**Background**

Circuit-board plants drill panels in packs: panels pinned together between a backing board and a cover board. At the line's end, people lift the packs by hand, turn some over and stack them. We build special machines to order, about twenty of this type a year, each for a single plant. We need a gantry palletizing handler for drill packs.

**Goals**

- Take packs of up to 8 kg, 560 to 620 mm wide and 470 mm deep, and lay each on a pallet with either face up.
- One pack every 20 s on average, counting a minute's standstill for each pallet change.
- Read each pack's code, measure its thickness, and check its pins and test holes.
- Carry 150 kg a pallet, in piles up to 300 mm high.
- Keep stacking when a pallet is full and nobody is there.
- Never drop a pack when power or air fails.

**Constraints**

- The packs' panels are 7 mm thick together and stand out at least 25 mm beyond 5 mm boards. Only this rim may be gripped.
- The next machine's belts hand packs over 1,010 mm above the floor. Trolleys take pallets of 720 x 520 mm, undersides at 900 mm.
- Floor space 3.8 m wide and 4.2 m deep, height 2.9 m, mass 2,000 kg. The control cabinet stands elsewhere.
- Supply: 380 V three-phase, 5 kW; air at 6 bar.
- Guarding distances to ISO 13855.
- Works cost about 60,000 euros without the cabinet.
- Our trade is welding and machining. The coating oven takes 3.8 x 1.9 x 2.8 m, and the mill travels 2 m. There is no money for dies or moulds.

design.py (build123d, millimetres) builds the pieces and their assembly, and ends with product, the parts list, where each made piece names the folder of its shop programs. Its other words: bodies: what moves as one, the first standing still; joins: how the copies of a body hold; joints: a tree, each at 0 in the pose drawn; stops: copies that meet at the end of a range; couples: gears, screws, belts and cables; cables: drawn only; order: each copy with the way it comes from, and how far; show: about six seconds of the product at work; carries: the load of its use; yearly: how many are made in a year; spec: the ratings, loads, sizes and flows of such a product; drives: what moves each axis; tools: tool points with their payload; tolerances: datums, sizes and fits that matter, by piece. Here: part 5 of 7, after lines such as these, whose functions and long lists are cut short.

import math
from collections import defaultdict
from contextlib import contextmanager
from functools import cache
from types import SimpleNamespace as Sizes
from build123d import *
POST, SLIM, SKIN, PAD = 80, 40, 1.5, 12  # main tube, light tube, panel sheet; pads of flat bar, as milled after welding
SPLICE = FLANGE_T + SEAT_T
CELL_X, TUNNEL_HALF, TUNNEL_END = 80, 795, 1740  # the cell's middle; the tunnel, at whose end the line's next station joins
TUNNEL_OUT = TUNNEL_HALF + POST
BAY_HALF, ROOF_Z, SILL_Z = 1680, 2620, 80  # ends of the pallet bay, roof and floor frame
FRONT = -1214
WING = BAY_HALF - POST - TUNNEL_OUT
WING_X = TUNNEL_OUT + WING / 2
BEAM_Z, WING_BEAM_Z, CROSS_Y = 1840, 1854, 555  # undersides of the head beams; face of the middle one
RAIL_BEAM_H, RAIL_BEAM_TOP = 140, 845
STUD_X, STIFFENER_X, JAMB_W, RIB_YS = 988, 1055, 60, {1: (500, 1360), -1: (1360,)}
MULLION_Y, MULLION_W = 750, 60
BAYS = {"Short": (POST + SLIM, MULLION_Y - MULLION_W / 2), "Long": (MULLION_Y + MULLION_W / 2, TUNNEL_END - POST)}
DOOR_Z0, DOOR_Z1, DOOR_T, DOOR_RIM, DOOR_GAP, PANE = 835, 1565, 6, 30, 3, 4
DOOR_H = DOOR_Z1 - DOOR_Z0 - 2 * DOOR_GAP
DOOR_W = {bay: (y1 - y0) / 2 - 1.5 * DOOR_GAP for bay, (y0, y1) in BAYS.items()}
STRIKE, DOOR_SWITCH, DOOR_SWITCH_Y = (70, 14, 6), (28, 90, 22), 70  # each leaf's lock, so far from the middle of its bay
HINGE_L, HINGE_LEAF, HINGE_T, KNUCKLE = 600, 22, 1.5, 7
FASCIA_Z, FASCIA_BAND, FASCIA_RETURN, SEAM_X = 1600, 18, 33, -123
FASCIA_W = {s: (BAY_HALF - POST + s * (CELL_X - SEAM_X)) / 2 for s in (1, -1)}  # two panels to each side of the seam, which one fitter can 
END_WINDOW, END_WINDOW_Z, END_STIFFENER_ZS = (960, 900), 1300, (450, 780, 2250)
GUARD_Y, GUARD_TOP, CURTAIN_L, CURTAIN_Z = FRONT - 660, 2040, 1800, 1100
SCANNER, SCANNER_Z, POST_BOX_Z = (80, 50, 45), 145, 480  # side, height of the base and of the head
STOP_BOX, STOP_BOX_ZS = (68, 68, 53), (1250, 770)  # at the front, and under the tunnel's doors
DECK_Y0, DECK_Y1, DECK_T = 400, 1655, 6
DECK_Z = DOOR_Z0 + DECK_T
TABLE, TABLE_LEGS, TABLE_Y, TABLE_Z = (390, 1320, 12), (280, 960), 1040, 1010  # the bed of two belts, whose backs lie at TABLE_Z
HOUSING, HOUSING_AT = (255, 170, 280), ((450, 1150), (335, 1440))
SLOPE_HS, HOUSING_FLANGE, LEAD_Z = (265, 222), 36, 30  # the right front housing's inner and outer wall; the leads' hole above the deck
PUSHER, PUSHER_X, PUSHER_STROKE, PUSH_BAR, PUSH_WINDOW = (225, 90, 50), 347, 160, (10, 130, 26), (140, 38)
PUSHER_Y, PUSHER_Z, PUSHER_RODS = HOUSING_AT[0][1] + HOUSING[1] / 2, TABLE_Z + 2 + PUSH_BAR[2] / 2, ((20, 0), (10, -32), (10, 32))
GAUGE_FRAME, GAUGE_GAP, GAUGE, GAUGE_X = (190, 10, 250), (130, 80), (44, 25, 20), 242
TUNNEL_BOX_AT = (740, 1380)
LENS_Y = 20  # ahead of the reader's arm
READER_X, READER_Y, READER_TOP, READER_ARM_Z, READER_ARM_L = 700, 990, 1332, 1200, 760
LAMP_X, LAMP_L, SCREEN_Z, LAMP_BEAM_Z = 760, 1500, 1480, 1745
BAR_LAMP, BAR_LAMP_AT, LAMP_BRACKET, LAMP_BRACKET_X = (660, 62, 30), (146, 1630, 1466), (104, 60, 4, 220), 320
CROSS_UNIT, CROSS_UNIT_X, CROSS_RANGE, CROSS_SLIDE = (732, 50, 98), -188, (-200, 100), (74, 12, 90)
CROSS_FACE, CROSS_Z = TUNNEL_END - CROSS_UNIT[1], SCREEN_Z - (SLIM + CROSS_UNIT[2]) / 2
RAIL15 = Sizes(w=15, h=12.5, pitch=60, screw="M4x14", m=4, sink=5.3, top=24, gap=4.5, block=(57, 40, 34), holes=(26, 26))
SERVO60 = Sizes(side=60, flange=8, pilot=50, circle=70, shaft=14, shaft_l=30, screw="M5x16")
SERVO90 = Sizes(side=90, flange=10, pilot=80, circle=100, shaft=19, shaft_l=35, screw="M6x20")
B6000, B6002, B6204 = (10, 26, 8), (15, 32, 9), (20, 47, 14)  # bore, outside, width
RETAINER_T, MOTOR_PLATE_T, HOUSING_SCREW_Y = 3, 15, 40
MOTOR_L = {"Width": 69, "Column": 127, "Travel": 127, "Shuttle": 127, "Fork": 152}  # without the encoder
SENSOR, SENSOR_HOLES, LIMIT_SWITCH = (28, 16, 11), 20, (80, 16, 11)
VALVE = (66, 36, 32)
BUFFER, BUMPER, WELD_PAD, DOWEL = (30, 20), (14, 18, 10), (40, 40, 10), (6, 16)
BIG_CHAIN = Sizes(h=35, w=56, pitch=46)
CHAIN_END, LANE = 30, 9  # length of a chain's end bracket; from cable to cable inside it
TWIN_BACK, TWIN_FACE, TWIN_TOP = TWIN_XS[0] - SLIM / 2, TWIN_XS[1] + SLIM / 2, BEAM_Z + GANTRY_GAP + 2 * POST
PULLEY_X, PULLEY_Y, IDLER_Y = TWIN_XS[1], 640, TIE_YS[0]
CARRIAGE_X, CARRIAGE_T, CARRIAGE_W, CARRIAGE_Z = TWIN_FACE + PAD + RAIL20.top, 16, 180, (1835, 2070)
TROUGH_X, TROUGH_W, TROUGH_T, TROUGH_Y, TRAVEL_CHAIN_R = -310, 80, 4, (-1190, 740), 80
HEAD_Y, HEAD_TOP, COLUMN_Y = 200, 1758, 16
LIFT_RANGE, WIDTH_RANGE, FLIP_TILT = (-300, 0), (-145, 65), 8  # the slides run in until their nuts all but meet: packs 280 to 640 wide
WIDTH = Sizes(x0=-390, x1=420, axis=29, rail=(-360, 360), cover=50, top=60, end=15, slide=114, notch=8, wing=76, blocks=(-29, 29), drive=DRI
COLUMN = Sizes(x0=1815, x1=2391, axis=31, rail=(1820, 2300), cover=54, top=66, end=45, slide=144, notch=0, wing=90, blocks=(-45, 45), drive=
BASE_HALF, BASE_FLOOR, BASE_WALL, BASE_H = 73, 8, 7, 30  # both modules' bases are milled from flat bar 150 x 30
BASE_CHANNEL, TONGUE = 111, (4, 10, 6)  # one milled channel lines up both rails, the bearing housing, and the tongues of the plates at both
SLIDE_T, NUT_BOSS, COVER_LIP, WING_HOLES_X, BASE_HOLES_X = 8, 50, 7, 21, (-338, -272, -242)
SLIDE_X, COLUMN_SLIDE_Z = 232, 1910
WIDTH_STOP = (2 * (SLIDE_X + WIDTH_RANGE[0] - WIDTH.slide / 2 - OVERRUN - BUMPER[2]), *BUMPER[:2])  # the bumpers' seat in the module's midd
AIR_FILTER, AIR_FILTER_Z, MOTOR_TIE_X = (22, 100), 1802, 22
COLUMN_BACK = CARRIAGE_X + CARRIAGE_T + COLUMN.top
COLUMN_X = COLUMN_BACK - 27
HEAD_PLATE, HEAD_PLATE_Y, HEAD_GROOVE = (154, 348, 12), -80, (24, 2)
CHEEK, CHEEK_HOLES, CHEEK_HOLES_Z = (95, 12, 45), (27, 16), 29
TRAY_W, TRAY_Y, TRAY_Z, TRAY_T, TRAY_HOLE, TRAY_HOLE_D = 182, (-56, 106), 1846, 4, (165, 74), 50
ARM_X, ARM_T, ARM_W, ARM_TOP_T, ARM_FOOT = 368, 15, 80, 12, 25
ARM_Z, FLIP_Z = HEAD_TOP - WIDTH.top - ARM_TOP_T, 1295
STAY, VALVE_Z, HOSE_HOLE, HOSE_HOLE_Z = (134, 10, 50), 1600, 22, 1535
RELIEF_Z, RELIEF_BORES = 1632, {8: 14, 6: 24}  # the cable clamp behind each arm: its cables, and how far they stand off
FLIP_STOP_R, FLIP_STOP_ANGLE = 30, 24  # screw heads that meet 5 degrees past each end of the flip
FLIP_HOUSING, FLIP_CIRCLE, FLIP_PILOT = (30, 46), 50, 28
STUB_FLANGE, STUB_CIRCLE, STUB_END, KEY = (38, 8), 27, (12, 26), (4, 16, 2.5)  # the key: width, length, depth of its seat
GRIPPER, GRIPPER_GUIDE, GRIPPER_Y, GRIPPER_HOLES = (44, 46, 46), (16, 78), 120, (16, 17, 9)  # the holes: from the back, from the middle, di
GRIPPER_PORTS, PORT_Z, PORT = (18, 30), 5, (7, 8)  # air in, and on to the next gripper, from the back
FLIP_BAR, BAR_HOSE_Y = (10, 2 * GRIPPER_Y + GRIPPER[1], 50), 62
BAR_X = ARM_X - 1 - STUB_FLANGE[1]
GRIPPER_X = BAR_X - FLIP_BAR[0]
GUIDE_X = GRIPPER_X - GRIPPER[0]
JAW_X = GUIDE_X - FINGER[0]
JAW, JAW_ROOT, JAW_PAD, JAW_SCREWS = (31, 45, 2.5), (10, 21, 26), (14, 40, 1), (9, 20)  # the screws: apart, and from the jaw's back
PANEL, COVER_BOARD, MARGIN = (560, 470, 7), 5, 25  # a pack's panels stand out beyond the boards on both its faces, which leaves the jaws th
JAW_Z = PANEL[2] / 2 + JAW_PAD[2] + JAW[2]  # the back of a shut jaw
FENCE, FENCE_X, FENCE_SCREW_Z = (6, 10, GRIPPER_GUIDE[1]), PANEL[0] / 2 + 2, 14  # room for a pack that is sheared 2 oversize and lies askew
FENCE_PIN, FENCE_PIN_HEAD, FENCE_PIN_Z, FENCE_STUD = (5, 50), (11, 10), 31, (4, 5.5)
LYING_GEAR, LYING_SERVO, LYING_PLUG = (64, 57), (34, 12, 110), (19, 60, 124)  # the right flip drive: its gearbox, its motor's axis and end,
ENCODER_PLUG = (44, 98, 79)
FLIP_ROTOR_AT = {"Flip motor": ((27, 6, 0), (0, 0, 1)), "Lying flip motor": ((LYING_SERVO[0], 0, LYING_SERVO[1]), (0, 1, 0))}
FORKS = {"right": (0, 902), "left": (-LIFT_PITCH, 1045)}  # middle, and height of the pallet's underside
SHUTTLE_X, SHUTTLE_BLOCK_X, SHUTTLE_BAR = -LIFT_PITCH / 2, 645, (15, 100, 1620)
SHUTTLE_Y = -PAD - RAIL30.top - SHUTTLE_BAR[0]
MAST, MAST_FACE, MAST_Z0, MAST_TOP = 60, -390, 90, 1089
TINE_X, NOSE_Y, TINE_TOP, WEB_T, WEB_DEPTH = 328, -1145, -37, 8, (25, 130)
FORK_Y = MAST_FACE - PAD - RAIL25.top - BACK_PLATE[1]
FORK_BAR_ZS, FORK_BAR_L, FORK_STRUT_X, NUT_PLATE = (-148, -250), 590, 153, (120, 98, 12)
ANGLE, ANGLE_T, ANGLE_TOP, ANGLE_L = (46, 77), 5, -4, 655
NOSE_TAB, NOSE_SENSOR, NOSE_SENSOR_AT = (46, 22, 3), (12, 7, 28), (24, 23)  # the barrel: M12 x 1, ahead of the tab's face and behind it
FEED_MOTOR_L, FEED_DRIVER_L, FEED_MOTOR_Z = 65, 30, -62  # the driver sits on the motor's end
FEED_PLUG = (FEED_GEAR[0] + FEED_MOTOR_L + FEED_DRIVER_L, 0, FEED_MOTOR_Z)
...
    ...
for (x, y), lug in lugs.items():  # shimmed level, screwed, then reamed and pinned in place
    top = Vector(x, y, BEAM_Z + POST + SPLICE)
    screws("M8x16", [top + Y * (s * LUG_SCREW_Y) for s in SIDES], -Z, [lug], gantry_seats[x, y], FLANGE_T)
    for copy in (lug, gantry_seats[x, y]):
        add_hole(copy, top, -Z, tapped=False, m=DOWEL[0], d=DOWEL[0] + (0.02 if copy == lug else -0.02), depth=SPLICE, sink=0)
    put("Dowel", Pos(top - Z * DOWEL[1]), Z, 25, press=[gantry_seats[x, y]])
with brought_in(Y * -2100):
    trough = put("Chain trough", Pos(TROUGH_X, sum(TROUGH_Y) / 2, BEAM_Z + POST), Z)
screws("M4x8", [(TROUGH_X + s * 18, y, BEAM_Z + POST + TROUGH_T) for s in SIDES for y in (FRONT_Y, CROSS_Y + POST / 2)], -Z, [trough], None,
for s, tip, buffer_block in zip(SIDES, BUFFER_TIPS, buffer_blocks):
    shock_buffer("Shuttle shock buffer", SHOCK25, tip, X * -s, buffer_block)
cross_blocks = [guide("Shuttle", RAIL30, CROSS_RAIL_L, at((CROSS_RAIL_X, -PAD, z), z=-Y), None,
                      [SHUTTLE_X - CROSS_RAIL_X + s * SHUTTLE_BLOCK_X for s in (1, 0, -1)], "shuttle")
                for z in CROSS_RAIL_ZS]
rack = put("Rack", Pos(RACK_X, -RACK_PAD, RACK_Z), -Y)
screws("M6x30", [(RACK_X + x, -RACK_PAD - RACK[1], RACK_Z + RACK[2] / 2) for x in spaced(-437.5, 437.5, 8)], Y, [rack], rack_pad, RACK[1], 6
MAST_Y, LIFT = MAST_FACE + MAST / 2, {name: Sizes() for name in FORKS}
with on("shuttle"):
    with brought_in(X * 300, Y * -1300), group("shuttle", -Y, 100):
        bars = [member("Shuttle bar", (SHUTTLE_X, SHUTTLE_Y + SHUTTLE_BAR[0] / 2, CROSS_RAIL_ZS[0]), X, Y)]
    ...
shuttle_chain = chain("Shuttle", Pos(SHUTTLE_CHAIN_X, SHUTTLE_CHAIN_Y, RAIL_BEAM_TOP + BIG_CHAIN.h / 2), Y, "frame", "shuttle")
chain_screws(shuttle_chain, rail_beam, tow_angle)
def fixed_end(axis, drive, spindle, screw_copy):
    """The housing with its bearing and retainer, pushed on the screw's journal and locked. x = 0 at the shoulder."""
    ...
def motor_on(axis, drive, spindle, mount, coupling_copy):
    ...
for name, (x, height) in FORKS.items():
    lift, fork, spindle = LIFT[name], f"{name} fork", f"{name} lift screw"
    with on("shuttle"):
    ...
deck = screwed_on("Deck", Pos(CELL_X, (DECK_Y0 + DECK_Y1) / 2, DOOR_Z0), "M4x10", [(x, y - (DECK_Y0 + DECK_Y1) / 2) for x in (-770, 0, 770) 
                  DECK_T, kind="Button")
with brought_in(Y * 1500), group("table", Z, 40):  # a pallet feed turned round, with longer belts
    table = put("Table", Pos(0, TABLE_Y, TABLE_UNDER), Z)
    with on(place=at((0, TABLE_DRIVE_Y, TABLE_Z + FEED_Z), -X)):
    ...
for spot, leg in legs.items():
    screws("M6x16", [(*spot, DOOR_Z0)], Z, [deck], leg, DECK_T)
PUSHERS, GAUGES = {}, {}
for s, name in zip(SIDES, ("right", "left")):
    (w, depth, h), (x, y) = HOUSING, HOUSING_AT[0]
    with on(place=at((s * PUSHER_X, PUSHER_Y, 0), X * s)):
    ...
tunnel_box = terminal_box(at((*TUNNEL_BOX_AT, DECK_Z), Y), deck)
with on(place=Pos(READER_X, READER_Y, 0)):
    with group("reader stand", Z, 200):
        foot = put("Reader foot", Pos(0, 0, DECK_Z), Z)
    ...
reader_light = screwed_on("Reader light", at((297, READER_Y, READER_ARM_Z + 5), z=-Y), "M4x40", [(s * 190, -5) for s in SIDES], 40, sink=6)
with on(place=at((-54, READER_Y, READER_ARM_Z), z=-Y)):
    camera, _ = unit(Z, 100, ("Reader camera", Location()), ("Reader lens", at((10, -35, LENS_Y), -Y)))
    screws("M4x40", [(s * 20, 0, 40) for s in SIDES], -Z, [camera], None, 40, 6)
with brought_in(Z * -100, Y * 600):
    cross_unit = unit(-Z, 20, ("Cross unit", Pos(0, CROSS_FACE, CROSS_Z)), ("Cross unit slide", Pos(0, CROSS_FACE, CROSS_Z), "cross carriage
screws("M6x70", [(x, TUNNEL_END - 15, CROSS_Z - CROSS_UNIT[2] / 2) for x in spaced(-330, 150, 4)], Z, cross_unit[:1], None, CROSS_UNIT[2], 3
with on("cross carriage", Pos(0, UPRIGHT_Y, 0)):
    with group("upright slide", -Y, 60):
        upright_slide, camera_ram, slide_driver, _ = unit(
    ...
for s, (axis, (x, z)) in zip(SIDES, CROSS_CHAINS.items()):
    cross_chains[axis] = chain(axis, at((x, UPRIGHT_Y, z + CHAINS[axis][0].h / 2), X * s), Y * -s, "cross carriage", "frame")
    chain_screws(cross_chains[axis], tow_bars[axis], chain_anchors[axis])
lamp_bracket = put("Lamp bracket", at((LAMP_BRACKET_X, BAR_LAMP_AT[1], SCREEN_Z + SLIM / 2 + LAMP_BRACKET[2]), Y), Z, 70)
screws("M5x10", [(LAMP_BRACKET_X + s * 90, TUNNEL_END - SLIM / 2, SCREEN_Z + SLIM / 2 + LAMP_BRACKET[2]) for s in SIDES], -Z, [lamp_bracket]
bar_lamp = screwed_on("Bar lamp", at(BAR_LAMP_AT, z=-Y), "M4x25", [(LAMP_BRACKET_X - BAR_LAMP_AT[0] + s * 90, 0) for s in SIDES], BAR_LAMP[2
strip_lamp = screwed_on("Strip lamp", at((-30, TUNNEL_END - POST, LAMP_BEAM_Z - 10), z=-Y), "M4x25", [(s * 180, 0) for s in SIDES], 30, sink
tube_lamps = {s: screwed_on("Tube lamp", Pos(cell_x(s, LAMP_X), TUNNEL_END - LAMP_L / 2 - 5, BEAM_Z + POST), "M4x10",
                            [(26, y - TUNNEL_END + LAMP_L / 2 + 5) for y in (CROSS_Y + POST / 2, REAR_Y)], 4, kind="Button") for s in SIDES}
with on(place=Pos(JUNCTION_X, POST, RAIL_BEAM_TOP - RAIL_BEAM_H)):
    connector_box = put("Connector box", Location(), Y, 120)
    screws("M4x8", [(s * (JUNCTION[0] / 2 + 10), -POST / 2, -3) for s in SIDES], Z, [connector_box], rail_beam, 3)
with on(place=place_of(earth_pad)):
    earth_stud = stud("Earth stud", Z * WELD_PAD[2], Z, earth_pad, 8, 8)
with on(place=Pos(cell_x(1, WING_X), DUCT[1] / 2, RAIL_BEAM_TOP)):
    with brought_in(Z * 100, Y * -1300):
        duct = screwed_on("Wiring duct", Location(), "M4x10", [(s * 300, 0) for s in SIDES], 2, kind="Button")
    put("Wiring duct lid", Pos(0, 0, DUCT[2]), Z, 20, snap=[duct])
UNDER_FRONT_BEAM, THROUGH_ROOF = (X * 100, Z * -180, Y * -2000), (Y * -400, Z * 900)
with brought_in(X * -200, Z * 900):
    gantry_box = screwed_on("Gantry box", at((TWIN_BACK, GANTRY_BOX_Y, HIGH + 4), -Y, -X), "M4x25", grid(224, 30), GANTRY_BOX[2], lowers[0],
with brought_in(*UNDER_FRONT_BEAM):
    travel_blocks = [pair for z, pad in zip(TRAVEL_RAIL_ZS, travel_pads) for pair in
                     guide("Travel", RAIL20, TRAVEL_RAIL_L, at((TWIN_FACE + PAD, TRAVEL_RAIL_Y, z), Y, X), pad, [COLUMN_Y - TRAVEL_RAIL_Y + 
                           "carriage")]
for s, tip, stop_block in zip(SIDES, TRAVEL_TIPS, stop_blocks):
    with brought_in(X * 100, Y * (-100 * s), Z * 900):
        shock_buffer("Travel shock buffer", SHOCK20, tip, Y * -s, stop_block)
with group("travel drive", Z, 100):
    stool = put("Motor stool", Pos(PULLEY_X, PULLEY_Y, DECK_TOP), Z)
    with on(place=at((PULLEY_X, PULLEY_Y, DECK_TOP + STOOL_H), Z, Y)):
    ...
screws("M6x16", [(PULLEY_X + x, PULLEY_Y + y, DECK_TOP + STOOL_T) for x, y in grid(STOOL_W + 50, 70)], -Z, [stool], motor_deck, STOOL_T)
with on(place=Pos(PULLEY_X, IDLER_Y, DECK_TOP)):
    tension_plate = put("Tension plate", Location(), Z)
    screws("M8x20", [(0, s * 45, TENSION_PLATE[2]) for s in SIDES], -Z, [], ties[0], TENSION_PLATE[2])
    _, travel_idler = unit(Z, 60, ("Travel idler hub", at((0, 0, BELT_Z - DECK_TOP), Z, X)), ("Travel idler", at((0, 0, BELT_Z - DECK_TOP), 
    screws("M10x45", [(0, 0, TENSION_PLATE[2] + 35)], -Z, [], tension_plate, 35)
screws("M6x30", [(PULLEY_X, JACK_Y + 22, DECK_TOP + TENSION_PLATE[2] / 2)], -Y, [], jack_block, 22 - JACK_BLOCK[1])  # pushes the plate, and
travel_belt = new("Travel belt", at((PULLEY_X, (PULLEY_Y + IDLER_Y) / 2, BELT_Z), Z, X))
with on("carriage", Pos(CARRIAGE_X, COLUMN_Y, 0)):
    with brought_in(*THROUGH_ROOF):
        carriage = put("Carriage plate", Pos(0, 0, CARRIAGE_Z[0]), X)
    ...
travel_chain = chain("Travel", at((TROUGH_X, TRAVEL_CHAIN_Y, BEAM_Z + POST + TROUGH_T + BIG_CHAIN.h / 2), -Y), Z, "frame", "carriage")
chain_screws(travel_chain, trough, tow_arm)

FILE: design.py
def screw_module(axis, module, spindle, slides):
    """Base, rails, screw, slides, bearings, motor and cover. slides: (body, x, the way its nut points)."""
    drive, parts = module.drive, Sizes(slides=[])
    parts.base = put(f"{axis} base", Pos(module.x0, 0, 0), Z)
    rails = [guide(axis, RAIL15, module.rail[1] - module.rail[0], Pos(sum(module.rail) / 2, s * (BASE_CHANNEL - RAIL15.w) / 2, BASE_FLOOR), parts.base,
                   [x + offset - sum(module.rail) / 2 for _, x, _ in slides for offset in module.blocks],
                   [body for body, _, _ in slides for _ in module.blocks]) for s in SIDES]
    with group(f"{spindle} set", Z, 100):
        parts.screw, *parts.nuts = unit(X, 50, (f"{axis} ball screw", Pos(shoulder(module), 0, module.axis), spindle),
                                        *[(f"{axis} ball nut", at((x - s * module.slide / 2, 0, module.axis), X * s), body) for body, x, s in slides])
        for nut, (body, x, s) in zip(parts.nuts, slides):
            with on(body, at((x, 0, 0), X * s)):
                parts.slides.append(put(f"{axis} slide", Location(), X, 600))
                screws(drive.screw, [(-module.slide / 2 - drive.flange[1], y, module.axis + z) for y, z in square_on(drive.circle)], X, [nut], parts.slides[-1],
                       drive.flange[1])
        with on(place=Pos(shoulder(module), 0, module.axis)):
            parts.housing, clutch = fixed_end(axis, drive, spindle, parts.screw)
    screws("M5x16", [(shoulder(module) + drive.block / 2, s * HOUSING_SCREW_Y, 0) for s in SIDES], Z, [parts.base], parts.housing, BASE_FLOOR)
    for slide, (body, _, _) in zip(parts.slides, slides):
        with on(body):
            onto_blocks("M4x10", [pair for pairs in rails for pair in pairs if pair[0] in BODIES[body]], -Z, slide, SLIDE_T, 3)
    ports = [(s * y, z) for s in SIDES for y, z in ((BASE_HALF - 10, 5.5), (BASE_HALF - BASE_WALL / 2, BASE_H - 6))]
    with group(f"{spindle} end", -X, 40):
        parts.end = put(f"{axis} end plate", Pos(module.x0, 0, 0), X)
        outer, inner = bearing(drive.loose_number, Pos(module.x0 - drive.loose[2], 0, module.axis), X, spindle)
        for s in SIDES if len(slides) == 1 else ():  # they meet the ball nut's flange
            put("Module bumper", at((module.x0, s * (drive.loose[1] + BUMPER[0] + 2) / 2, module.axis), Y, X), X, 20, glue=[parts.end])
    JOINS.append([inner, parts.screw, "press"])  # the journal is ground k5, drawn at its nominal size
    size, sink = ("M4x25", 0) if module.end == MOTOR_PLATE_T else ("M4x50", 4.5)
    screws(size, [(module.x0 - module.end, y, z) for y, z in ports], X, [parts.end], parts.base, module.end, sink)
    mount = put(f"{axis} motor plate", Pos(module.x1 + MOTOR_PLATE_T, 0, module.axis), X, 40)
    screws("M4x25", [(module.x1 + MOTOR_PLATE_T, y, z) for y, z in ports], -X, [mount], parts.base, MOTOR_PLATE_T)
    with on(place=Pos(shoulder(module), 0, module.axis)):
        parts.motor = motor_on(axis, drive, spindle, mount, clutch)
    cover = put(f"{axis} cover", Pos((module.x0 + module.x1) / 2 - 8, 0, module.cover), Z, 40)
    for x, into in ((module.x0 - 7.5, parts.end), (shoulder(module) + drive.block / 2, parts.housing)):
        screws("M4x8", [(x, s * HOUSING_SCREW_Y, module.cover + SKIN) for s in SIDES], -Z, [cover], into, SKIN, kind="Button")
    return parts


# The head: the lift column's body runs on its slide, and carries the width module
with on("column"):
    with brought_in(*THROUGH_ROOF), group("column", X, 150):
        with on(place=at((COLUMN_BACK, COLUMN_Y, 0), Z, -X)):
            column = screw_module("Column", COLUMN, "column screw", [("carriage", COLUMN_SLIDE_Z, 1)])
        cheeks = []
        for s in SIDES:
            with on(place=at((COLUMN_X, COLUMN_Y + s * (BASE_HALF + 2), HEAD_TOP + HEAD_PLATE[2]), X * s)):
                cheeks.append(put("Head cheek", Location(), Y, 40))
                screws("M6x20", [(x, CHEEK[1], CHEEK_HOLES_Z + z) for x, z in grid(*CHEEK_HOLES)], -Y, cheeks[-1:], column.end, CHEEK[1], 6.5)
        head_plate = put("Head plate", Pos(COLUMN_X, HEAD_PLATE_Y + HEAD_PLATE[1] / 2, HEAD_TOP), -Z)
        for s, cheek in zip(SIDES, cheeks):
            screws("M6x20", [(COLUMN_X + k * 35, COLUMN_Y + s * (BASE_HALF + 2 + CHEEK[1] / 2), HEAD_TOP) for k in SIDES], Z, [head_plate], cheek, HEAD_PLATE[2],
                   6.5)
        head_box = terminal_box(at((0, HEAD_Y - 10, HEAD_TOP + HEAD_PLATE[2]), Y), head_plate)
        air_filter = stud("Air filter", (COLUMN_BACK, COLUMN_Y - 30, AIR_FILTER_Z), X, column.end, 6, 8)
    with on("carriage"), brought_in(X * 100, *THROUGH_ROOF):
        screws("M6x45", [(COLUMN_BACK - BASE_FLOOR - RAIL15.top, COLUMN_Y + y, COLUMN_SLIDE_Z + z) for y, z in grid(2 * COLUMN.wing - 16, 100)],
               -X, column.slides, carriage, COLUMN.top - BASE_FLOOR - RAIL15.top)
    with brought_in(*THROUGH_ROOF):
        tray = put("Cable tray", Pos(COLUMN_BACK, sum(TRAY_Y) / 2, TRAY_Z), X)
        screws("M5x12", [(COLUMN_BACK + TRAY_T, COLUMN_Y + s * 25, TRAY_Z - 21) for s in SIDES], -X, [tray], column.base, TRAY_T)
        put("Tray grommet", at((*TRAY_HOLE, TRAY_Z - TRAY_T), Z, X), Z)
    with on(place=at((0, HEAD_Y, HEAD_TOP), X, -Z)), group("width module", Z, 100):
        width = screw_module("Width", WIDTH, "width screw", [("right arm", SLIDE_X, 1), ("left arm", -SLIDE_X, -1)])
        cable_tie = new("Cable tie", Pos(WIDTH.x1 + MOTOR_PLATE_T + MOTOR_TIE_X, 0, WIDTH.axis))
        step([cable_tie], None, in_place="tied")
        JOINS.append([cable_tie, width.motor[0], "tie"])
        with on(place=Pos(0, BASE_WALL + 0.5 - BASE_HALF - WIDTH_STOP[1] / 2, BASE_H)):
            width_stop = screwed_on("Width stop", Location(), "M4x25", [(s * 9, 3) for s in SIDES], WIDTH_STOP[2], width.base)
            for s in SIDES:
                put("Module bumper", at((s * WIDTH_STOP[0] / 2, 0, WIDTH_STOP[2] / 2), Y, X * s), Z, 30, glue=[width_stop])
        for x in BASE_HOLES_X:  # spare threads for switches and their flags
            add_hole(width.base, Vector(x, BASE_HALF, BASE_H - 6), -Y, tapped=True, m=3, depth=BASE_WALL)
        for x, y in grid(2 * WING_HOLES_X, 2 * WIDTH.wing):
            add_hole(width.slides[0], Vector(SLIDE_X + x, y, WIDTH.cover), Y * (-y / WIDTH.wing), tapped=True, m=4, depth=10)
    with brought_in(Y * 200, X * 100, Z * 900):
        screws("M5x20", [(COLUMN_X + x, HEAD_Y + y, HEAD_TOP + HEAD_PLATE[2]) for x, y in grid(130, 122)], -Z, [head_plate], width.base, HEAD_PLATE[2])
with on("carriage"):
    arm_z = COLUMN_CHAIN_Z - CHAINS["Column"][2] * BIG_CHAIN.pitch - CHAIN_END / 2
    chain_arm = put("Column chain arm", at((COLUMN_CHAIN_X, COLUMN_Y + CARRIAGE_W / 2 + 8, arm_z), -Y, X), Y)
    screws("M5x20", [(CARRIAGE_X + CARRIAGE_T / 2, COLUMN_Y + CARRIAGE_W / 2 + 8, arm_z + s * 11) for s in SIDES], -Y, [chain_arm], carriage, 8)
column_chain = chain("Column", at((COLUMN_CHAIN_X + BIG_CHAIN.h / 2, COLUMN_CHAIN_Y, COLUMN_CHAIN_Z), -Z, X), -X, "carriage", "column")

with brought_in(*THROUGH_ROOF):
    chain_screws(column_chain, chain_arm, tray)


def edge_clamp(name, side, bar):
    """A gripper with its jaws, and the fence on its outer side. Returns the gripper, its upper and its lower finger."""
    jaws = {f"{name} {level} jaw": Rot(turn, 0, 0) for level, turn in (("upper", 0), ("lower", 180))}
    outward, fence_y = Rot(90 - 90 * side, 0, 0), (GRIPPER[1] + FENCE[1]) / 2
    with group(f"{name} clamp", -X, 40):
        gripper, *fingers = unit(-X, 40, ("Gripper", Pos(GUIDE_X, 0, 0) * outward), *[("Gripper finger", Pos(GUIDE_X, 0, 0) * turn, body) for body, turn in jaws.items()])
        for finger, (body, turn) in zip(fingers, jaws.items()):
            with on(body, turn * Pos(JAW_X, 0, JAW_Z)):
                with group(body, Y, 60):
                    jaw = put("Jaw", Location(), Z)
                    put("Jaw pad", Pos(JAW_PAD[0] / 2 - JAW[0] + 2, 0, -JAW[2] - JAW_PAD[2]), -Z, 30, glue=[jaw])
                screws("M4x12", [(-JAW_ROOT[0], (JAW[1] - JAW_ROOT[1] + k * JAW_SCREWS[0]) / 2, -JAW_SCREWS[1]) for k in SIDES], X, [jaw], finger, JAW_ROOT[0], 4.5)
        with on(place=outward * Pos(0, fence_y, 0)):
            middle = GUIDE_X + GRIPPER_GUIDE[0] / 2
            with group(f"{name} fence", Y, 30):
                holder = put("Fence block", Pos(GUIDE_X, 0, 0), Y)
                for k in SIDES:
                    put("Fence pin", Pos(FENCE_X + FENCE[0], 0, k * FENCE_PIN_Z), X, 60)
                fence = put("Edge fence", Pos(FENCE_X, 0, 0), -X, 20)
                for k in SIDES:
                    add_hole(fence, Vector(FENCE_X + FENCE[0], 0, k * FENCE_PIN_Z), -X, tapped=True, m=FENCE_STUD[0], depth=FENCE[0])
                    set_screw((middle, 0, k * FENCE_PIN_Z), Z * -k, holder, FENCE_PIN[0], 5, 0.5)
            screws("M4x16", [(middle + 4, FENCE[1] / 2, k * FENCE_SCREW_Z) for k in SIDES], -Y, [holder], gripper, FENCE[1], kind="Button")
    screws("M5x16", [(BAR_X, k * 11, 0) for k in SIDES], -X, [bar], gripper, FLIP_BAR[0], 4)
    return [gripper, *fingers]


# The arms, each with its flip drive and two clamps
ARMS = {}
for s, name in zip(SIDES, ("right", "left")):
    parts, bar_body = ARMS.setdefault(name, Sizes(grippers={})), f"{name} flip bar"
    with on(f"{name} arm", at((0, HEAD_Y, 0), X * s)):
        with brought_in(Y * -1700), group(f"{name} arm", -Z, 90):
            arm = put("Arm", Pos(ARM_X, 0, FLIP_Z), Z)
            arm_top = put("Arm top", Pos(SLIDE_X, 0, ARM_Z), Z)
            screws("M6x20", [(ARM_X + ARM_T / 2, k * 26, ARM_Z + ARM_TOP_T) for k in SIDES], -Z, [arm_top], arm, ARM_TOP_T, 6.5)
            stay = put("Stay", Pos(ARM_X, 0, ARM_Z), Y)
            screws("M5x16", [(ARM_X - x, 0, ARM_Z + ARM_TOP_T) for x in (30, 80)], -Z, [arm_top], stay, ARM_TOP_T, 5.5)
            screws("M5x20", [(ARM_X + ARM_T, 0, ARM_Z - 38)], -X, [arm], stay, ARM_T, 5.5)
            put("Grommet", Pos(ARM_X, 0, HOSE_HOLE_Z), X, 30)
            screwed_on("Cable clamp", at((ARM_X + ARM_T / 2, s * ARM_W / 2, RELIEF_Z), X * -s, Y * s), "M4x10", [(0, 12)], 4, arm)
            screws("M6x10", [(Y * k * FLIP_STOP_R).rotate(Axis.X, -k * FLIP_STOP_ANGLE) + (ARM_X, 0, FLIP_Z) for k in SIDES], X, [], arm, 0)
            parts.valve = valve(at((ARM_X, 0, VALVE_Z), -Z, -X), arm)
            with on(place=Pos(ARM_X + ARM_T, 0, FLIP_Z)):
                tilt = Rot(-s * FLIP_TILT, 0, 0)
                with group(f"{name} flip bearings", X, 40):
                    housing = put("Flip housing", Location(), X)
                    for x in (B6002[2], 0):
                        bearing(6002, Pos(x, 0, 0), -X, bar_body)
                stub = put("Stub shaft", tilt, -X, 90, bar_body)
                put("Circlip", Pos(2 * B6002[2], 0, 0), X, 50, bar_body)
                put("Key", tilt * Pos(FLIP_HOUSING[0] + 10, 0, KEY[2] - STUB_END[0] / 2), (tilt * Pos(-Z)).position, 30, bar_body)
                motor = "Lying flip motor" if s > 0 else "Flip motor"
                flange, (where, parts.rotor_axis) = Pos(FLIP_HOUSING[0], 0, 0), FLIP_ROTOR_AT[motor]
                *parts.motor, parts.rotor = unit(X, 50, (motor, flange), (f"{motor} output", tilt * flange, bar_body), (f"{motor} rotor", flange, f"{name} flip rotor"))
                parts.rotor_at = listed(point(flange.position + where))
                screws("M4x50", [(-ARM_T, y, z) for y, z in square_on(FLIP_CIRCLE)], X, [arm, housing], parts.motor[0], ARM_T + FLIP_HOUSING[0], 4.5)
            with on(bar_body, Pos(0, 0, FLIP_Z) * tilt):
                with group(bar_body, -X, 100):
                    bar = put("Flip bar", Pos(BAR_X, 0, 0), -X)
                    screws("M6x10", [(BAR_X, -s * FLIP_STOP_R, 0)], -X, [], bar, 0)
                    put("Bar grommet", Pos(GRIPPER_X, -s * BAR_HOSE_Y, 0), -X, 30)
                screws("M5x16", [(GRIPPER_X, y, z) for y, z in square_on(STUB_CIRCLE)], X, [bar], stub, FLIP_BAR[0])
                for end, side in (("front", -s), ("rear", s)):
                    with on(place=Pos(0, side * GRIPPER_Y, 0)):
                        parts.grippers[end] = edge_clamp(f"{name} {end}", side, bar)
        screws("M5x20", [(SLIDE_X + x, k * (WIDTH.wing - 5), ARM_Z) for x in (-42, 0, 42) for k in SIDES], Z, [arm_top], width.slides[s < 0], ARM_TOP_T)

# Doors, panels and guards
DOORS, STOPS, switches, GUARDS = [], [], defaultdict(list), {s: Sizes() for s in SIDES}
for s in SIDES:
    for bay, ys in BAYS.items():
        for k, edge in zip(SIDES, ys):
            place = at((cell_x(s, TUNNEL_OUT - DOOR_T - STRIKE[2] - DOOR_SWITCH[0] / 2), sum(ys) / 2 - k * DOOR_SWITCH_Y, DOOR_Z1), -X, -Z)
            switches[s].append(screwed_on("Door switch", place, "M4x14", [(0, j * 32) for j in SIDES], DOOR_SWITCH[2], sink=12))
            door = f"door {len(DOORS) + 1}"
            with on(door, at((cell_x(s, TUNNEL_OUT), edge + k * DOOR_GAP / 2, (DOOR_Z0 + DOOR_Z1) / 2), Y * k, X * s)):
                middle = (DOOR_W[bay] + DOOR_GAP) / 2
                with group(door, Z, 60):
                    sash = put(f"{bay} door frame", Pos(middle, 0, -DOOR_T), Z)
                    put(f"{bay} door pane", Pos(middle, 0, -DOOR_T - PANE), -Z, glue=[sash])  # on elastic tape, drawn without thickness
                    strike = screwed_on("Door strike", at((DOOR_W[bay] + DOOR_GAP - DOOR_SWITCH_Y, s * k * (DOOR_H / 2 - 8), -DOOR_T), X, -Z), "M3x8",
                                        [(j * 27, 0) for j in SIDES], STRIKE[2], sash, sink=3.2)
                    stud("Knob", (DOOR_W[bay] - 10, 0, 0), Z, sash, 4, 6)
                    leaves = unit(Z, 30, ("Hinge post leaf", Pos(0, 0, KNUCKLE / 2), "frame"), ("Hinge door leaf", Pos(0, 0, KNUCKLE / 2)))
                    screws("M4x8", [(13, v, HINGE_T) for v in spaced(-260, 260, 3)], -Z, leaves[1:], sash, HINGE_T, kind="Button")
                with on("frame"):
                    screws("M4x8", [(-14, v, HINGE_T) for v in spaced(-260, 260, 3)], -Z, leaves[:1], None, HINGE_T, kind="Button")
                DOORS.append({"name": door, "type": "hinge", "on": "frame", "moves": door, "at": listed(point((0, 0, KNUCKLE / 2))), "axis": listed(direction(-Y)),
                              "range": [0, 92 if edge == BAYS["Short"][0] else 175]})
                STOPS.append({"joint": door, "at": 0, "between": [strike, switches[s][-1]]})


def panel(piece, centre, along, outward, xs, zs):
    """An upright sheet on the frame's outside, with button screws in rows at the heights zs."""
    return screwed_on(piece, at(centre, along, outward), "M4x10", [(x, z - centre[2]) for x in xs for z in zs], SKIN, kind="Button")


def stop_button(centre, along, outward, *sheets):
    """Screwed to a post, through the sheets that cover it."""
    h, skin = STOP_BOX[2], len(sheets) * SKIN
    with on(place=at(centre, along, outward) * Pos(0, 0, skin)):
        station, _ = unit(Z, 40, ("Emergency stop", Location()), ("Emergency stop button", at((0, 0, h), Z, X)))
        screws("M4x14", [(0, k * 27, h) for k in SIDES], -Z, [station, *sheets], None, h + skin, 45)
    return station


for s, guard in GUARDS.items():
    wall_y = (TUNNEL_END + POST) / 2
    rows = [s * (TUNNEL_Y + y - wall_y) for y in (-660, 0, 660)]
    lower_wall = panel("Lower side wall", (cell_x(s, TUNNEL_OUT), wall_y, (SILL_Z + DOOR_Z0 - 5) / 2), Y * s, X * s, rows, (LOW, TRANSOM_ZS[0]))
    with group(f"side wall {1 + (s < 0)}", X * s, 40):
        side_wall = put("Right side wall" if s > 0 else "Left side wall", at((cell_x(s, TUNNEL_OUT), wall_y, (ROOF_Z + DOOR_Z1 + 5) / 2), Y * s, X * s), X * s)
        for y in RIB_YS[s]:
            put("Wall rib", at((cell_x(s, TUNNEL_OUT), y, (DOOR_Z1 + SLIM + BEAM_Z) / 2), Y * s, X * s), X * -s, weld=[side_wall])  # spot welds
    screws("M4x10", [(cell_x(s, TUNNEL_OUT + SKIN), wall_y + s * y, z) for y in rows for z in (TRANSOM_ZS[1], HIGH, EAVE_Z)], X * -s, [side_wall], None, SKIN, kind="Button")
    with group(f"wing wall {1 + (s < 0)}", Y, 25):
        wall = put("Wing wall", at((cell_x(s, BAY_HALF - (WING + POST - 6) / 2), POST, MID_Z), -X, Y), Y)
        put("Wall stiffener", at((cell_x(s, STIFFENER_X), POST, (RAIL_BEAM_TOP + WING_BEAM_Z) / 2), -X, Y), -Y, weld=[wall])  # spot welds
    screws("M4x10", [(cell_x(s, WING_X + x), POST + SKIN, z) for x in row(3, 320) for z in (*RAIL_BEAM_ZS, HIGH, EAVE_Z)], -Y, [wall], None, SKIN, kind="Button")
    with on(place=at((cell_x(s, BAY_HALF), BAY_Y, MID_Z), Y * s, X * s)):
        with group(f"end wall {1 + (s < 0)}", Z, 40):
            wall = put("End wall", Location(), Z)
            for z in END_STIFFENER_ZS:
                put("Wall stiffener", at((0, z - MID_Z, 0), Y), -Z, weld=[wall])  # spot welds
        screws("M4x10", [(k * FRONT / 2, z - MID_Z, SKIN) for k in SIDES for z in spaced(LOW + 60, EAVE_Z - 80, 9)], -Z, [wall], None, SKIN, kind="Button")
    put("End window", at((cell_x(s, BAY_HALF + SKIN), BAY_Y, END_WINDOW_Z), Y * s, X * s), X * s, glue=[wall])  # on elastic tape, drawn without thickness
    guard_x, inside = cell_x(s, BAY_HALF - SLIM / 2), cell_x(s, BAY_HALF - POST)
    guard.scanner = screwed_on("Safety scanner", at((inside, FRONT_Y, SCANNER_Z), Y * -s, X * -s), "M4x40", [(k * 25, 0) for k in SIDES], SCANNER[0], sink=46)
    guard.box = terminal_box(at((inside, FRONT_Y, POST_BOX_Z), Z, X * -s), None)
    with group(f"guard wing {1 + (s < 0)}", -Y, 100):
        post = upright("Guard post", guard_x, GUARD_Y, Z, 90 - 90 * s)
        put("Arm cap", Pos(guard_x, GUARD_Y, GUARD_TOP), Z, weld=[post])
        for joint in guard_splices[s]:
            flanged_beam(joint)
        levelling_feet()
    splice_screws(guard_splices[s])
    guard.buttons = [stop_button((guard_x, GUARD_Y - SLIM / 2, STOP_BOX_ZS[0]), X, -Y), stop_button((cell_x(s, CORNER_X), FRONT, STOP_BOX_ZS[0]), X, -Y),
                     stop_button((cell_x(s, TUNNEL_OUT), MULLION_Y, STOP_BOX_ZS[1]), Y * s, X * s, lower_wall)]
    guard.curtain = screwed_on("Light curtain", at((cell_x(s, BAY_HALF - SLIM), GUARD_Y, CURTAIN_Z), Y * -s, X * -s), "M4x25", [(0, k * 850) for k in SIDES], 30, sink=9)
    pane_y, rail_y = (FRONT + GUARD_Y - SLIM / 2) / 2 - 2, (FRONT - SPLICE + GUARD_Y + SLIM / 2) / 2
    screwed_on("Guard pane", at((cell_x(s, BAY_HALF), pane_y, GUARD_RAIL_ZS[1]), Y, X * s), "M4x10",
               [(rail_y - pane_y + k * 270, z - GUARD_RAIL_ZS[1]) for k in SIDES for z in GUARD_RAIL_ZS], PANE, kind="Button")
panel("Rear header", (CELL_X, TUNNEL_END, (ROOF_Z + BEAM_Z) / 2), -X, Y, (-680, 0, 680), (HIGH, EAVE_Z))
for s, piece in zip(SIDES, ("Right fascia", "Left fascia")):
    for middle in (SEAM_X + s * k * FASCIA_W[s] for k in (0.5, 1.5)):
        sheet = put(piece, Pos(middle, FRONT - SKIN / 2, FASCIA_Z), -Y)
        screws("M4x10", [(middle + x, FRONT - SKIN, z) for x in row(3, FASCIA_W[s] / 2 - 60) for z in (HIGH, EAVE_Z)], Y, [sheet], None, SKIN, kind="Button")
for k in (-1, 0, 1):
    screwed_on("Bay roof", Pos(CELL_X + k * 2 * BAY_HALF / 3, BAY_Y, ROOF_Z), "M4x10", grid(800, -FRONT + SLIM), PANE, kind="Button")
for k in (1, 3):
    screwed_on("Tunnel roof", at((CELL_X, POST + k * (TUNNEL_END - POST) / 4, ROOF_Z), X * (2 - k)), "M4x10",
               grid(2 * TUNNEL_OUT - SLIM, 560) + [(s * 280, -385) for s in SIDES], PANE, kind="Button")
with on(place=at((cell_x(-1, TUNNEL_OUT), CONDUIT_Y, CONDUIT_Z), Y, X)):
    with brought_in(Z * -140, Y * 1400):
        bulkhead = put("Bulkhead connector", Location(), Z, 120)
    screws("M4x8", [(x, y, -SKIN) for x, y in grid(64, 64)], Z, [side_wall], bulkhead, SKIN, kind="Button")

# Pallets and work
for name, (x, height) in FORKS.items():
    with on(f"{name} pallet", Pos(x, PALLET_Y, height)):
        LIFT[name].pallet = below = put("Pallet", Location(), Z, 60)
        if name == "right":
            for k in range(TIERS):
                below = put("Pack tier", Pos(0, 0, PALLET[2] + k * PACK[2]), Z, 40, rests=[below])
            put("Entry sheet", Pos(0, 0, PALLET[2] + TIERS * PACK[2]), Z, 40, rests=[below])
with on("pack", Pos(0, HEAD_Y, FLIP_Z) * Rot(-FLIP_TILT, 0, 0)):
    put("Drill pack", Location(), -Y, 500)
    PACK_UP = direction(Z)
with on("next pack"):
    put("Drill pack", Pos(0, READER_Y - LENS_Y, TABLE_Z + COVER_BOARD + PANEL[2] / 2), Y, 1100)

# ---------------------------------------------------------------- cables and hoses
# The ties that hold the cables to the frame are left off
CABLES = []


def plug(copy, p, way):
    """Where a lead leaves a unit, in the unit's own axes."""
    place = place_of(copy)
    return Sizes(body=next(body for body, copies in BODIES.items() if copy in copies), at=(place * Pos(p)).position,
                 way=(place * Pos(way)).position - place.position)


def socket_of(box_copy, way, number):
    """A socket of a terminal box: 0 to 3 in its lid, 0 to 4 in each side."""
    (_, w, h), (_, proud, pitch) = TERMINAL_BOX, SIGNAL_SOCKET
    return plug(box_copy, (row(4 if way == Z else 5, pitch)[number], way.Y * (w / 2 + proud), h / 2 + way.Z * (h / 2 + proud)), way)


def gantry_socket(number):
    """Counted from the rear."""
    return plug(gantry_box, (row(14, POWER_SOCKET[2])[number], GANTRY_BOX[1] / 2 + POWER_SOCKET[1], GANTRY_BOX[2] / 2), Y)


def inlet(rank, number):
    """A socket of the connector box: ranks 1 to 3 on top, rank 0 underneath, each counted from the left."""
    _, proud, pitch = POWER_SOCKET
    return plug(connector_box, (row(4, pitch)[number], 12 + (rank or 2) * pitch, proud if rank else -JUNCTION[2] - proud), Z if rank else -Z)


def lane(way, offset):
    """The way of one cable of a bundle, which begins so far off the bundle's middle."""
    points = [Vector(p) for p in way if not isinstance(p, str)]
    headings, beside = [(b - a).normalized() for a, b in zip(points, points[1:])], []
    for p, before, after in zip(points, headings[:1] + headings, headings + headings[-1:]):
        mitre = (before + after).normalized()
        beside.append(p + offset - before * (offset.dot(mitre) / before.dot(mitre)))
        offset = offset - mitre * (2 * offset.dot(mitre))
    return [p if isinstance(p, str) else beside.pop(0) for p in way]


def bundle(way, across, outward):
    """Eight lanes in two layers. The thick cables lie in the first, on the outside of the tightest chain's bend."""
    return [[lane(way, across * u + outward * (s * LANE / 2)) for u in row(4, LANE)] for s in SIDES]


def motor_plugs(copy, motor, length):
    """Power and brake, then encoder, each with its cable's diameter."""
    return (8, plug(copy, (length - 14, -motor.side / 2 - 12, 0), -Y)), (6, plug(copy, (length + 13, -motor.side / 2 - 10, 0), -Y))


def sensor_lead(copy, way):
    return plug(copy, Vector(0, 0, SENSOR[2] / 2) + Vector(*(w * size / 2 for w, size in zip(way, SENSOR))), way)


def cable(d, start, corners, end, bend=0, finish="black rubber"):
    """From plug to plug over rounded corners. A body's name among the corners hands the cable on to that body."""
    body, stations = start.body, [(start.body, start.at), (start.body, start.at + start.way * 3.5 * d)]
    for corner in corners:
        if isinstance(corner, str):
            body = corner
        else:
            stations.append((body, point(corner)))
    stations += [(end.body, end.at + end.way * 3.5 * d), (end.body, end.at)]
    stations[1:-1] = [b for a, b, c in zip(stations, stations[1:], stations[2:]) if (b[1] - a[1]).get_angle(c[1] - b[1]) > 1 or b[0] != c[0]]
    through = [[start.body, listed(start.at), listed(start.way)]]
    for (_, a), (body, b), (_, c) in zip(stations, stations[1:], stations[2:]):
        room = min((b - a).length * (0.98 if a == start.at else 0.49), (c - b).length * (0.98 if c == end.at else 0.49))
        cut = min(room, max(bend, 3.5 * d) * math.tan(math.radians((b - a).get_angle(c - b)) / 2) + 1)
        for way, side in (((b - a).normalized(), -1), ((c - b).normalized(), 1)):
            through.append([body, listed(b + way * (side * cut)), listed(way)])
    CABLES.append({"d": d, "finish": finish, "through": through + [[end.body, listed(end.at), listed(-end.way)]]})


# Gantry: from the wall to the junction box. Each motor's cables run unbroken from there, all but the travel motor's through two chains, bent to 8 diameters or more
cable(40, plug(bulkhead, (0, 0, BULKHEAD[2]), Vector(0, 0.8, 0.6)), [(-560, CONDUIT_Y, 1862)], plug(gantry_box, (GANTRY_BOX_Y - CONDUIT_Y, 0, GANTRY_BOX[2]), Z), 200)
GAP_X, GAP_Z = TWIN_BACK - GANTRY_BOX[2] / 2, TWIN_TOP - 16  # between the trough and the beam
for k, (d, end) in enumerate(motor_plugs(travel_motor[0], SERVO90, MOTOR_L["Travel"])):
    start = gantry_socket(4 + k)
    cable(d, start, [(GAP_X, start.at.Y, end.at.Z), (GAP_X, PULLEY_Y, end.at.Z)], end)
RISER_X, RISER_Y, TOW_Z, CHAIN_FOOT = COLUMN_CHAIN_X + BIG_CHAIN.h / 2, -90, travel_chain.way[-1].Z, column_chain.way[-1] - Z * 6
UNDER_TRAY = CHAIN_FOOT + (Vector(*TRAY_HOLE, TRAY_Z - TRAY_T / 2) - CHAIN_FOOT) * 3
thick, thin = bundle([(GAP_X, 0, GAP_Z), (GAP_X, -560, GAP_Z), (GAP_X, -760, 2050), (GAP_X, -860, 2050), (TROUGH_X, -1000, 2050), (TROUGH_X, -1130, 2050),
                      (TROUGH_X, -1130, travel_chain.way[0].Z), *travel_chain.way, (TROUGH_X, RISER_Y, TOW_Z), (RISER_X, RISER_Y, TOW_Z), (RISER_X, RISER_Y, 1900),
                      (RISER_X, COLUMN_CHAIN_Y, 1900), *column_chain.way[:-1], CHAIN_FOOT, UNDER_TRAY, UNDER_TRAY + Y * 130], X, -Z)
head_lines = []


def to_head(d, way, tail, end):
    """From the next free socket of the junction box into its lane."""
    start = gantry_socket(13 - len(head_lines))
    head_lines.append(d)
    cable(d, start, [(way[0].X, start.at.Y - 110, way[0].Z), *way[1:], *tail], end, TRAVEL_CHAIN_R)


LOOM_Y, LOOM_Z = HEAD_Y + 105, HEAD_TOP - WIDTH.axis
for k, (way, (d, end)) in enumerate(zip((thick[0], thin[0]), motor_plugs(column.motor[0], SERVO90, MOTOR_L["Column"]))):
    x, y = COLUMN_BACK + 12, -38 - 12 * k
    to_head(d, way[:-1], [(way[-2].X, y - 28, way[-2].Z - 4), (x, y - 28, 1860), (x, y, 1990), (x, y, COLUMN.x1 - 90), (x + 18, -76, COLUMN.x1), (x + 18, -76, end.at.Z)], end)
for k, (way, (d, end)) in enumerate(zip((thick[1], thin[2]), motor_plugs(width.motor[0], SERVO60, MOTOR_L["Width"]))):
    y = LOOM_Y + 12 * k
    to_head(d, way[:-1], [(way[-1].X, y, way[-1].Z), (240, y, LOOM_Z), (end.at.X, y, LOOM_Z)], end)
to_head(6, thin[3][:-1], [(thin[3][-1].X, HEAD_Y - 34, thin[3][-1].Z)], socket_of(head_box, -Y, 1))
to_head(6, thin[1][:-2], [(thin[1][-3] + thin[1][-2] * 2) / 3, (175, COLUMN_Y - 30, AIR_FILTER_Z)], plug(air_filter, (0, 0, AIR_FILTER[1]), Z))
filter_outlet = Sizes(body="column", at=Vector(COLUMN_BACK + 40, COLUMN_Y - 30 + AIR_FILTER[0] / 2, AIR_FILTER_Z), way=Y)
air_inlet = socket_of(head_box, -Y, 0)
cable(6, filter_outlet, [(filter_outlet.at.X, air_inlet.at.Y, air_inlet.at.Z)], air_inlet)

# Arms: the flip motor's cable and the valve's sleeve swing behind the width module
for s, (name, parts) in zip(SIDES, ARMS.items()):
    swings = [[(s * 160, y, 1745), (s * 260, y + 110, 1745), f"{name} arm", (s * (ARM_X + ARM_T / 2), y, LOOM_Z),
               *[(s * (ARM_X + ARM_T / 2), HEAD_Y + ARM_W / 2 + RELIEF_BORES[d], RELIEF_Z + z) for z in (30, -22)]] for d, y in ((8, LOOM_Y + 26), (6, LOOM_Y + 38))]
    way = thick[2 + (s < 0)]
    to_head(8, way[:-1], [(way[-1].X, LOOM_Y - 20 * s, way[-1].Z), *swings[0], (s * 408, HEAD_Y + 36, 1568), (s * 390 + 12 * (s > 0), HEAD_Y + 14, 1505)],
            plug(parts.motor[0], LYING_PLUG if s > 0 else (-4, 0, 118), Z))
    if s > 0:  # the encoder's lead joins the motor's in its plug
        motor, corner, collar = parts.motor[0], *(Vector(x, y, LYING_PLUG[2] - 16) for x, y, _ in (ENCODER_PLUG, LYING_PLUG))
        toward = (corner - collar).normalized()
        cable(4, plug(motor, ENCODER_PLUG, Z), [(place_of(motor) * Pos(corner)).position], plug(motor, collar + toward * 11, toward))
    cable(6, socket_of(head_box, Y * -s, 4), [(s * 60, LOOM_Y + 38, 1788), *swings[1], (s * 420, HEAD_Y + 18, 1580), *[(s * x, HEAD_Y, HOSE_HOLE_Z) for x in (412, 318)]],
          plug(parts.valve, (8, 0, VALVE[2]), Z))
    # Two hoses and the reed switches' lead hang in one free loop, 320 long, from the valve to the grommet in the bar's front end. That end swings over the top,
    # so the grommet stays between 190 and 280 from the valve, and the loop never nears the shaft or its stops. The rear gripper is fed along the bar.
    (front, *_), (rear, *_) = parts.grippers.values()
    with on(place=at((0, HEAD_Y, FLIP_Z), X * s)):
        tilted = Rot(-s * FLIP_TILT, 0, 0)
        for k in (1, 0, -1):
            y, z, proud = -s * BAR_HOSE_Y, PORT_Z * k, GRIPPER[1] / 2 + PORT[1] * abs(k)
            inlet_port, *link = (plug(gripper, (GRIPPER[0] - port, -proud, j * s * k * PORT_Z), -Y)
                                 for gripper, port, j in zip((front, front, rear), (*GRIPPER_PORTS, GRIPPER_PORTS[1]), (-1, -1, 1)))
            on_bar = [(tilted * Pos(x, y, z)).position for x in (ARM_X - 3, GRIPPER_X - GRIPPER_PORTS[0])]
            cable(3 + abs(k), plug(parts.valve, (VALVE[0] / 2 + 12 * abs(k), -s * k * 9, 20), X),
                  [(ARM_X - 3, -s * (22 + 6 * k), 200), (ARM_X - 3, -s * (120 + 5 * k), 100), f"{name} flip bar", *on_bar], inlet_port)
            cable(3 + abs(k), link[0], [], link[1])

# Shuttle: unbroken from the connector box through the chain to each motor; 24 V and air go to the terminal box
BEHIND, CHAIN_Z, TOWED = MAST_FACE + MAST + 14, shuttle_chain.way[0].Z, shuttle_chain.way[-1]
thick, thin = bundle([(848, 135, CHAIN_Z), (848, SHUTTLE_CHAIN_Y, CHAIN_Z), *shuttle_chain.way, TOWED + X * 70, TOWED + (70, -110, 0), (SHUTTLE_X, -150, TOWED.Z),
                      (SHUTTLE_X, -240, TOWED.Z), (SHUTTLE_X, -240, 480)], -X, -Z)
cable(4, plug(connector_box, (-JUNCTION[0] / 2, 38, -25), -X), [(JUNCTION_X - 100, POST + 38, 680), (JUNCTION_X - 100, POST + 38, 730)],
      plug(earth_stud, (0, 0, 12), Z), finish="green rubber")
for k, (way, (d, end)) in enumerate(zip((thick[2], thin[2]), motor_plugs(shuttle_motor[0], SERVO90, MOTOR_L["Shuttle"]))):
    cable(d, inlet(1 + k, 1), [*way, (end.at.X - 40, end.at.Y, 330)], end, SHUTTLE_CHAIN_R)
for k, way in enumerate((thick[0], thin[0])):
    end = socket_of(shuttle_box, Z, 3 - k)
    cable(8, inlet(1 + k, 3), [*way[:-3], (end.at.X + 12, -170, way[-3].Z)], end, SHUTTLE_CHAIN_R)
cable(3, sensor_lead(limit_sensor, -X), [(LIMIT_SENSOR_X - 40, SHUTTLE_Y + 20, 750), (SHUTTLE_X, SHUTTLE_Y - 40, 750), (SHUTTLE_X, BEHIND - 6, 800)], socket_of(shuttle_box, Y, 2))
for s, (name, (x, height)) in zip(SIDES, FORKS.items()):
    lift, chain_x = LIFT[name], x + FORK_CHAIN_X
    for k, (way, (d, end)) in enumerate(zip((thick[2 - s], thin[2 - s]), motor_plugs(lift.motor[0], SERVO90, MOTOR_L["Fork"]))):
        z, drop_x = 375 - 12 * k, x - 100 - 12 * k
        cable(d, inlet(1 + k, 1 + s), [*way, (way[-1].X + s * 20, BEHIND, z), (drop_x, BEHIND, z), (drop_x, BEHIND, 230)], end, SHUTTLE_CHAIN_R)
    for k, d in enumerate((7, 6)):  # the 24 V cable, of a grade for bends of 5 diameters, and the air hose
        start, end, z = socket_of(shuttle_box, Y, 2 + s * (2 - k)), socket_of(lift.box, Z, 3 - k), 455 - 15 * k
        way = lane([(chain_x, FORK_CHAIN_Y, z), *lift.chain.way, lift.chain.way[-1] - Z * 50], X * (LANE * (k - 0.5)))
        cable(d, start, [(start.at.X, BEHIND, z), *[(way[0].X, BEHIND, z)] * (s > 0), *way, (end.at.X + 55, FORK_Y - 40, height - 375 - 15 * k)], end, FORK_CHAIN_R)
    outer_x = x + s * (SENSOR_ARM_X + SLIM / 2 + 3)
    cable(3, sensor_lead(lift.beam_sensor, X * -s),
          [(outer_x, SENSOR_ARM_END + 48, 1010), (outer_x, SENSOR_ARM_END + 48, SENSOR_ARM_Z), (outer_x, BEHIND, SENSOR_ARM_Z),
           (SHUTTLE_X + s * 125, BEHIND, SENSOR_ARM_Z), (SHUTTLE_X + s * 85, BEHIND, SENSOR_ARM_Z + 40)], socket_of(shuttle_box, -Y, 2 + 2 * s))
    cable(3, sensor_lead(lift.height_sensor, X * s),
          [(SENSOR_POST_X - 10 + s * 52, -368, 1080), (SENSOR_POST_X + s * 14, -372, 1055), (SHUTTLE_X + s * 28, -350, 1015)],
          socket_of(shuttle_box, -Y, 2 + s))
    lower, upper = lift.limits
    beside_mast = x + TINE_X + MAST / 2 + 5
    cable(3, plug(lower, (27, LIMIT_SWITCH[1] / 2, 5), Y), [(beside_mast, BEHIND - 10, 420), (beside_mast, BEHIND + 20, 1018)], plug(upper, (LIMIT_SWITCH[0] / 2, -4, 5), X))
    cable(3, plug(upper, (LIMIT_SWITCH[0] / 2, 4, 5), X), [(beside_mast, BEHIND, 1026), (SHUTTLE_X - 24 + 12 * s, BEHIND + 30, 1026)], socket_of(shuttle_box, Z, s > 0))
    with on(place=Pos(x, 0, height)):  # on the fork: along the lower bar and inside the tines
        bar_y, under = FORK_Y - SLIM / 2, FORK_BAR_ZS[1] - SLIM / 2
        cable(7, socket_of(lift.box, -Y, 0), [(160, FORK_Y + 35, under - 18), (110, FORK_Y + 35, under - 18), (70, bar_y + 2, under - 4), (-60, bar_y + 2, under - 4),
                                              (FEED_DRIVER_L - FORK_STRUT_X, FORK_Y + 12, under - 10), (FEED_DRIVER_L - FORK_STRUT_X, FORK_Y + 6, -100)],
              plug(lift.feed_motor[0], FEED_PLUG, X))
        cable(6, socket_of(lift.box, Z, 0), [(110, bar_y, under - 62), (100, bar_y - 6, under - 4), (-100, bar_y - 6, under - 4)], plug(lift.valve, (VALVE[0] / 2 + 12, 9, 20), X))
        cable(3, sensor_lead(lift.pallet_sensor, -X), [(-270, PALLET_SENSOR_Y + 20, under + 40), (-250, bar_y - 24, under - 4), (120, bar_y - 40, under - 4)], socket_of(lift.box, Y, 0))
        for t, parts in lift.tines.items():
            inside = t * (TINE_IN - 8)
            for k, z in enumerate((-10, 10 - STOP_BODY[2])):
                across = [(u, bar_y + v, under - 3 - 5 * k) for u, v in ((-70, 8), (60, 8), (120, -50)) if t > 0]
                cable(4, plug(lift.valve, (t * (VALVE[0] / 2 + 12 * k * (t > 0)), -t * 9, 8 + 12 * k), X * t),
                      [*across, (t * 290, bar_y - 50, under - 4 - 6 * k), (inside, -620, -135 - 6 * k), (inside, -960, -125 - 6 * k),
                       *[(t * (TINE_IN - 48), y, TINE_TOP - 3 + z) for y in (STOP_Y + 40, STOP_Y)]], plug(parts.cylinder[0], (-STOP_BODY[0] / 2 - 10, 0, z), -X))
            back = [(-240, bar_y - 32, under - 4), (150, bar_y - 40, under - 4)] * (t < 0)
            cable(3, plug(parts.cylinder[0], (0, t * STOP_BODY[1] / 2, -48), Y * t),
                  [(inside, -980, -137), (inside, -620, -147), (t * 274, bar_y - 56, under - 10), *back], socket_of(lift.box, Y, 2 + t))
            outside = t * (TINE_X + SLIM / 2 + ANGLE_T + 3)
            cable(3, plug(parts.sensor, (0, 0, -NOSE_SENSOR[2]), -Z),
                  [(t * 402, -995, -24), (outside, -960, -35), (outside, -860, -55), (outside, -620, -25), (outside, FORK_Y - 14, -45),
                   (outside, FORK_Y - 14, -130), (t * (TINE_X + 8), FORK_Y - 14, -180), (t * (TINE_X + 8), bar_y - 40, under - 18)], socket_of(lift.box, Y, 3 + t))

# Tunnel: the table, the reader's hoses, lamps and safety circuit
FLOOR_Z, GUTTER_X, BEAM_BACK = SILL_Z - 25, cell_x(1, TUNNEL_HALF + 17), CROSS_Y + POST + 4
cable(26, plug(light_controller, (-52, 0, 25), -X), [(520, 900, 1120), (560, 860, 985), (755, 700, 890), (JUNCTION_X, JUNCTION[1] - 35, 870)],
      plug(connector_box, (0, JUNCTION[1] - POST - 35, POWER_SOCKET[1]), Z), 200)
cable(14, plug(light_controller, (30, -48.5, 25), Vector(0.8, -0.6, 0)), [(740, 880, 1054), (775, 800, 958), (790, 700, 870), (796, 176, 850)], inlet(3, 3), 100)
cable(7, plug(table_motor[0], FEED_PLUG, X), [(-FEED_DRIVER_L, TABLE_DRIVE_Y, 800), (600, 176, 790), (712, 176, 790)], inlet(3, 0))
cable(3, sensor_lead(pack_sensor, -Y), [(TABLE[0] / 2 + 6, DECK_Y0 - 10, 900), (TABLE[0] / 2 + 6, DECK_Y0 - 10, 810), (740, 186, 810)], inlet(3, 1))
cable(6, plug(light_controller, (-52, 22, 25), -X), [(600, 935, 1340)], plug(camera_interface, (-30, 0, 50), -X))
cable(6, plug(light_controller, (-52, -22, 25), -X), [(600, 950, 1160)], plug(reader_light, (210, -45, 20), X))
cable(6, plug(camera_interface, (0, 30, 50), Y), [(690, 1042, 1330), (640, 1036, READER_ARM_Z + 26), (60, 1010, READER_ARM_Z + 26), (50, 972, READER_ARM_Z + 24)],
      plug(camera, (59, 0, 20), X))
ON_DECK, LAMP_END = DECK_Z + 4, BAR_LAMP_AT[0] + BAR_LAMP[0] / 2
cable(8, socket_of(tunnel_box, -Y, 0), [(GUTTER_X, 1280, ON_DECK), (GUTTER_X, 330, ON_DECK), (768, 190, 790)], inlet(3, 2))


def down_the_post(number, z):
    """In front of the right rear post down to the deck, and along it to a socket of the tunnel's terminal box."""
    x, end = GUTTER_X + 20 - 8 * number, socket_of(tunnel_box, -Y, number)
    return [(x, TUNNEL_END - POST - 5, z), (x, TUNNEL_END - POST - 5, ON_DECK), (x, end.at.Y + 50, ON_DECK)], end


way, end = down_the_post(1, SCREEN_Z - 80)
cable(5, plug(bar_lamp, (BAR_LAMP[0] / 2, -20, 15), X), [(LAMP_END + 30, 1630, 1395), (LAMP_END + 50, 1720, 1395), (LAMP_END + 110, 1720, SCREEN_Z - 23),
                                                         (860, 1720, SCREEN_Z - 23), (866, 1700, SCREEN_Z - 50), (866, 1650, SCREEN_Z - 55), *way], end)
cable(5, plug(strip_lamp, (480, 0, 6), X), *down_the_post(2, LAMP_BEAM_Z - 10))
for s, name in zip(SIDES, PUSHERS):  # out through each housing's grommet; the left ones cross the deck between the housings
    leads = [(6, plug(PUSHERS[name][0], (PUSHER[0] - 20, 0, TABLE_UNDER - PUSHER_Z), -Z), 0, 0),
             *[(4, plug(gauge, (GAUGE[0] / 2, 0, GAUGE[2] / 2), X), 1, 3 * k) for gauge, k in zip(GAUGES[name], SIDES)]]
    for k, (d, start, rank, rise) in enumerate(leads):
        wall_x, y, z = HOUSING_AT[rank][0] + HOUSING[0] / 2, HOUSING_AT[rank][1] + HOUSING[1] / 2, DECK_Z + LEAD_Z + rise
        inside = [(s * (wall_x - 90 + 3 * rise), start.at.Y, start.at.Z), (s * (wall_x - 50 + 3 * rise), start.at.Y, z), (s * (wall_x - 10), y, z)] if rank else [(start.at.X, y, z)]
        across = [(u, TUNNEL_BOX_AT[1] - 10 + 10 * k, ON_DECK) for u in (-wall_x - 60, 620)] + [(680, TUNNEL_BOX_AT[1] - 10 + 10 * k, DECK_Z + 70)] if s < 0 else []
        cable(d, start, [*inside, (s * (wall_x + 60), y, z), *across], socket_of(tunnel_box, Y if s > 0 else Z, k + 2 * rank * (s > 0)))
# The cross unit: power to the upright slide through the right chain, the camera's lead through the left one. Both run back under the tow bars.
LEFT_DROP = [(cell_x(-1, TUNNEL_HALF + 17), TUNNEL_END - POST - 5, ON_DECK), (-600, 1640, ON_DECK), (TUNNEL_BOX_AT[0], 1640, ON_DECK), (TUNNEL_BOX_AT[0], 1500, DECK_Z + 70)]
cable(6, plug(cross_unit[0], (CROSS_UNIT_X - CROSS_UNIT[0] / 2, 25, -25), -X), [(-700, 1715, CROSS_Z - 25), (-708, 1670, 1300), (-708, 1670, ON_DECK + 30), (-640, 1648, ON_DECK),
                                                                               (800, 1648, ON_DECK), (810, 1470, ON_DECK)], socket_of(tunnel_box, -Y, 4))
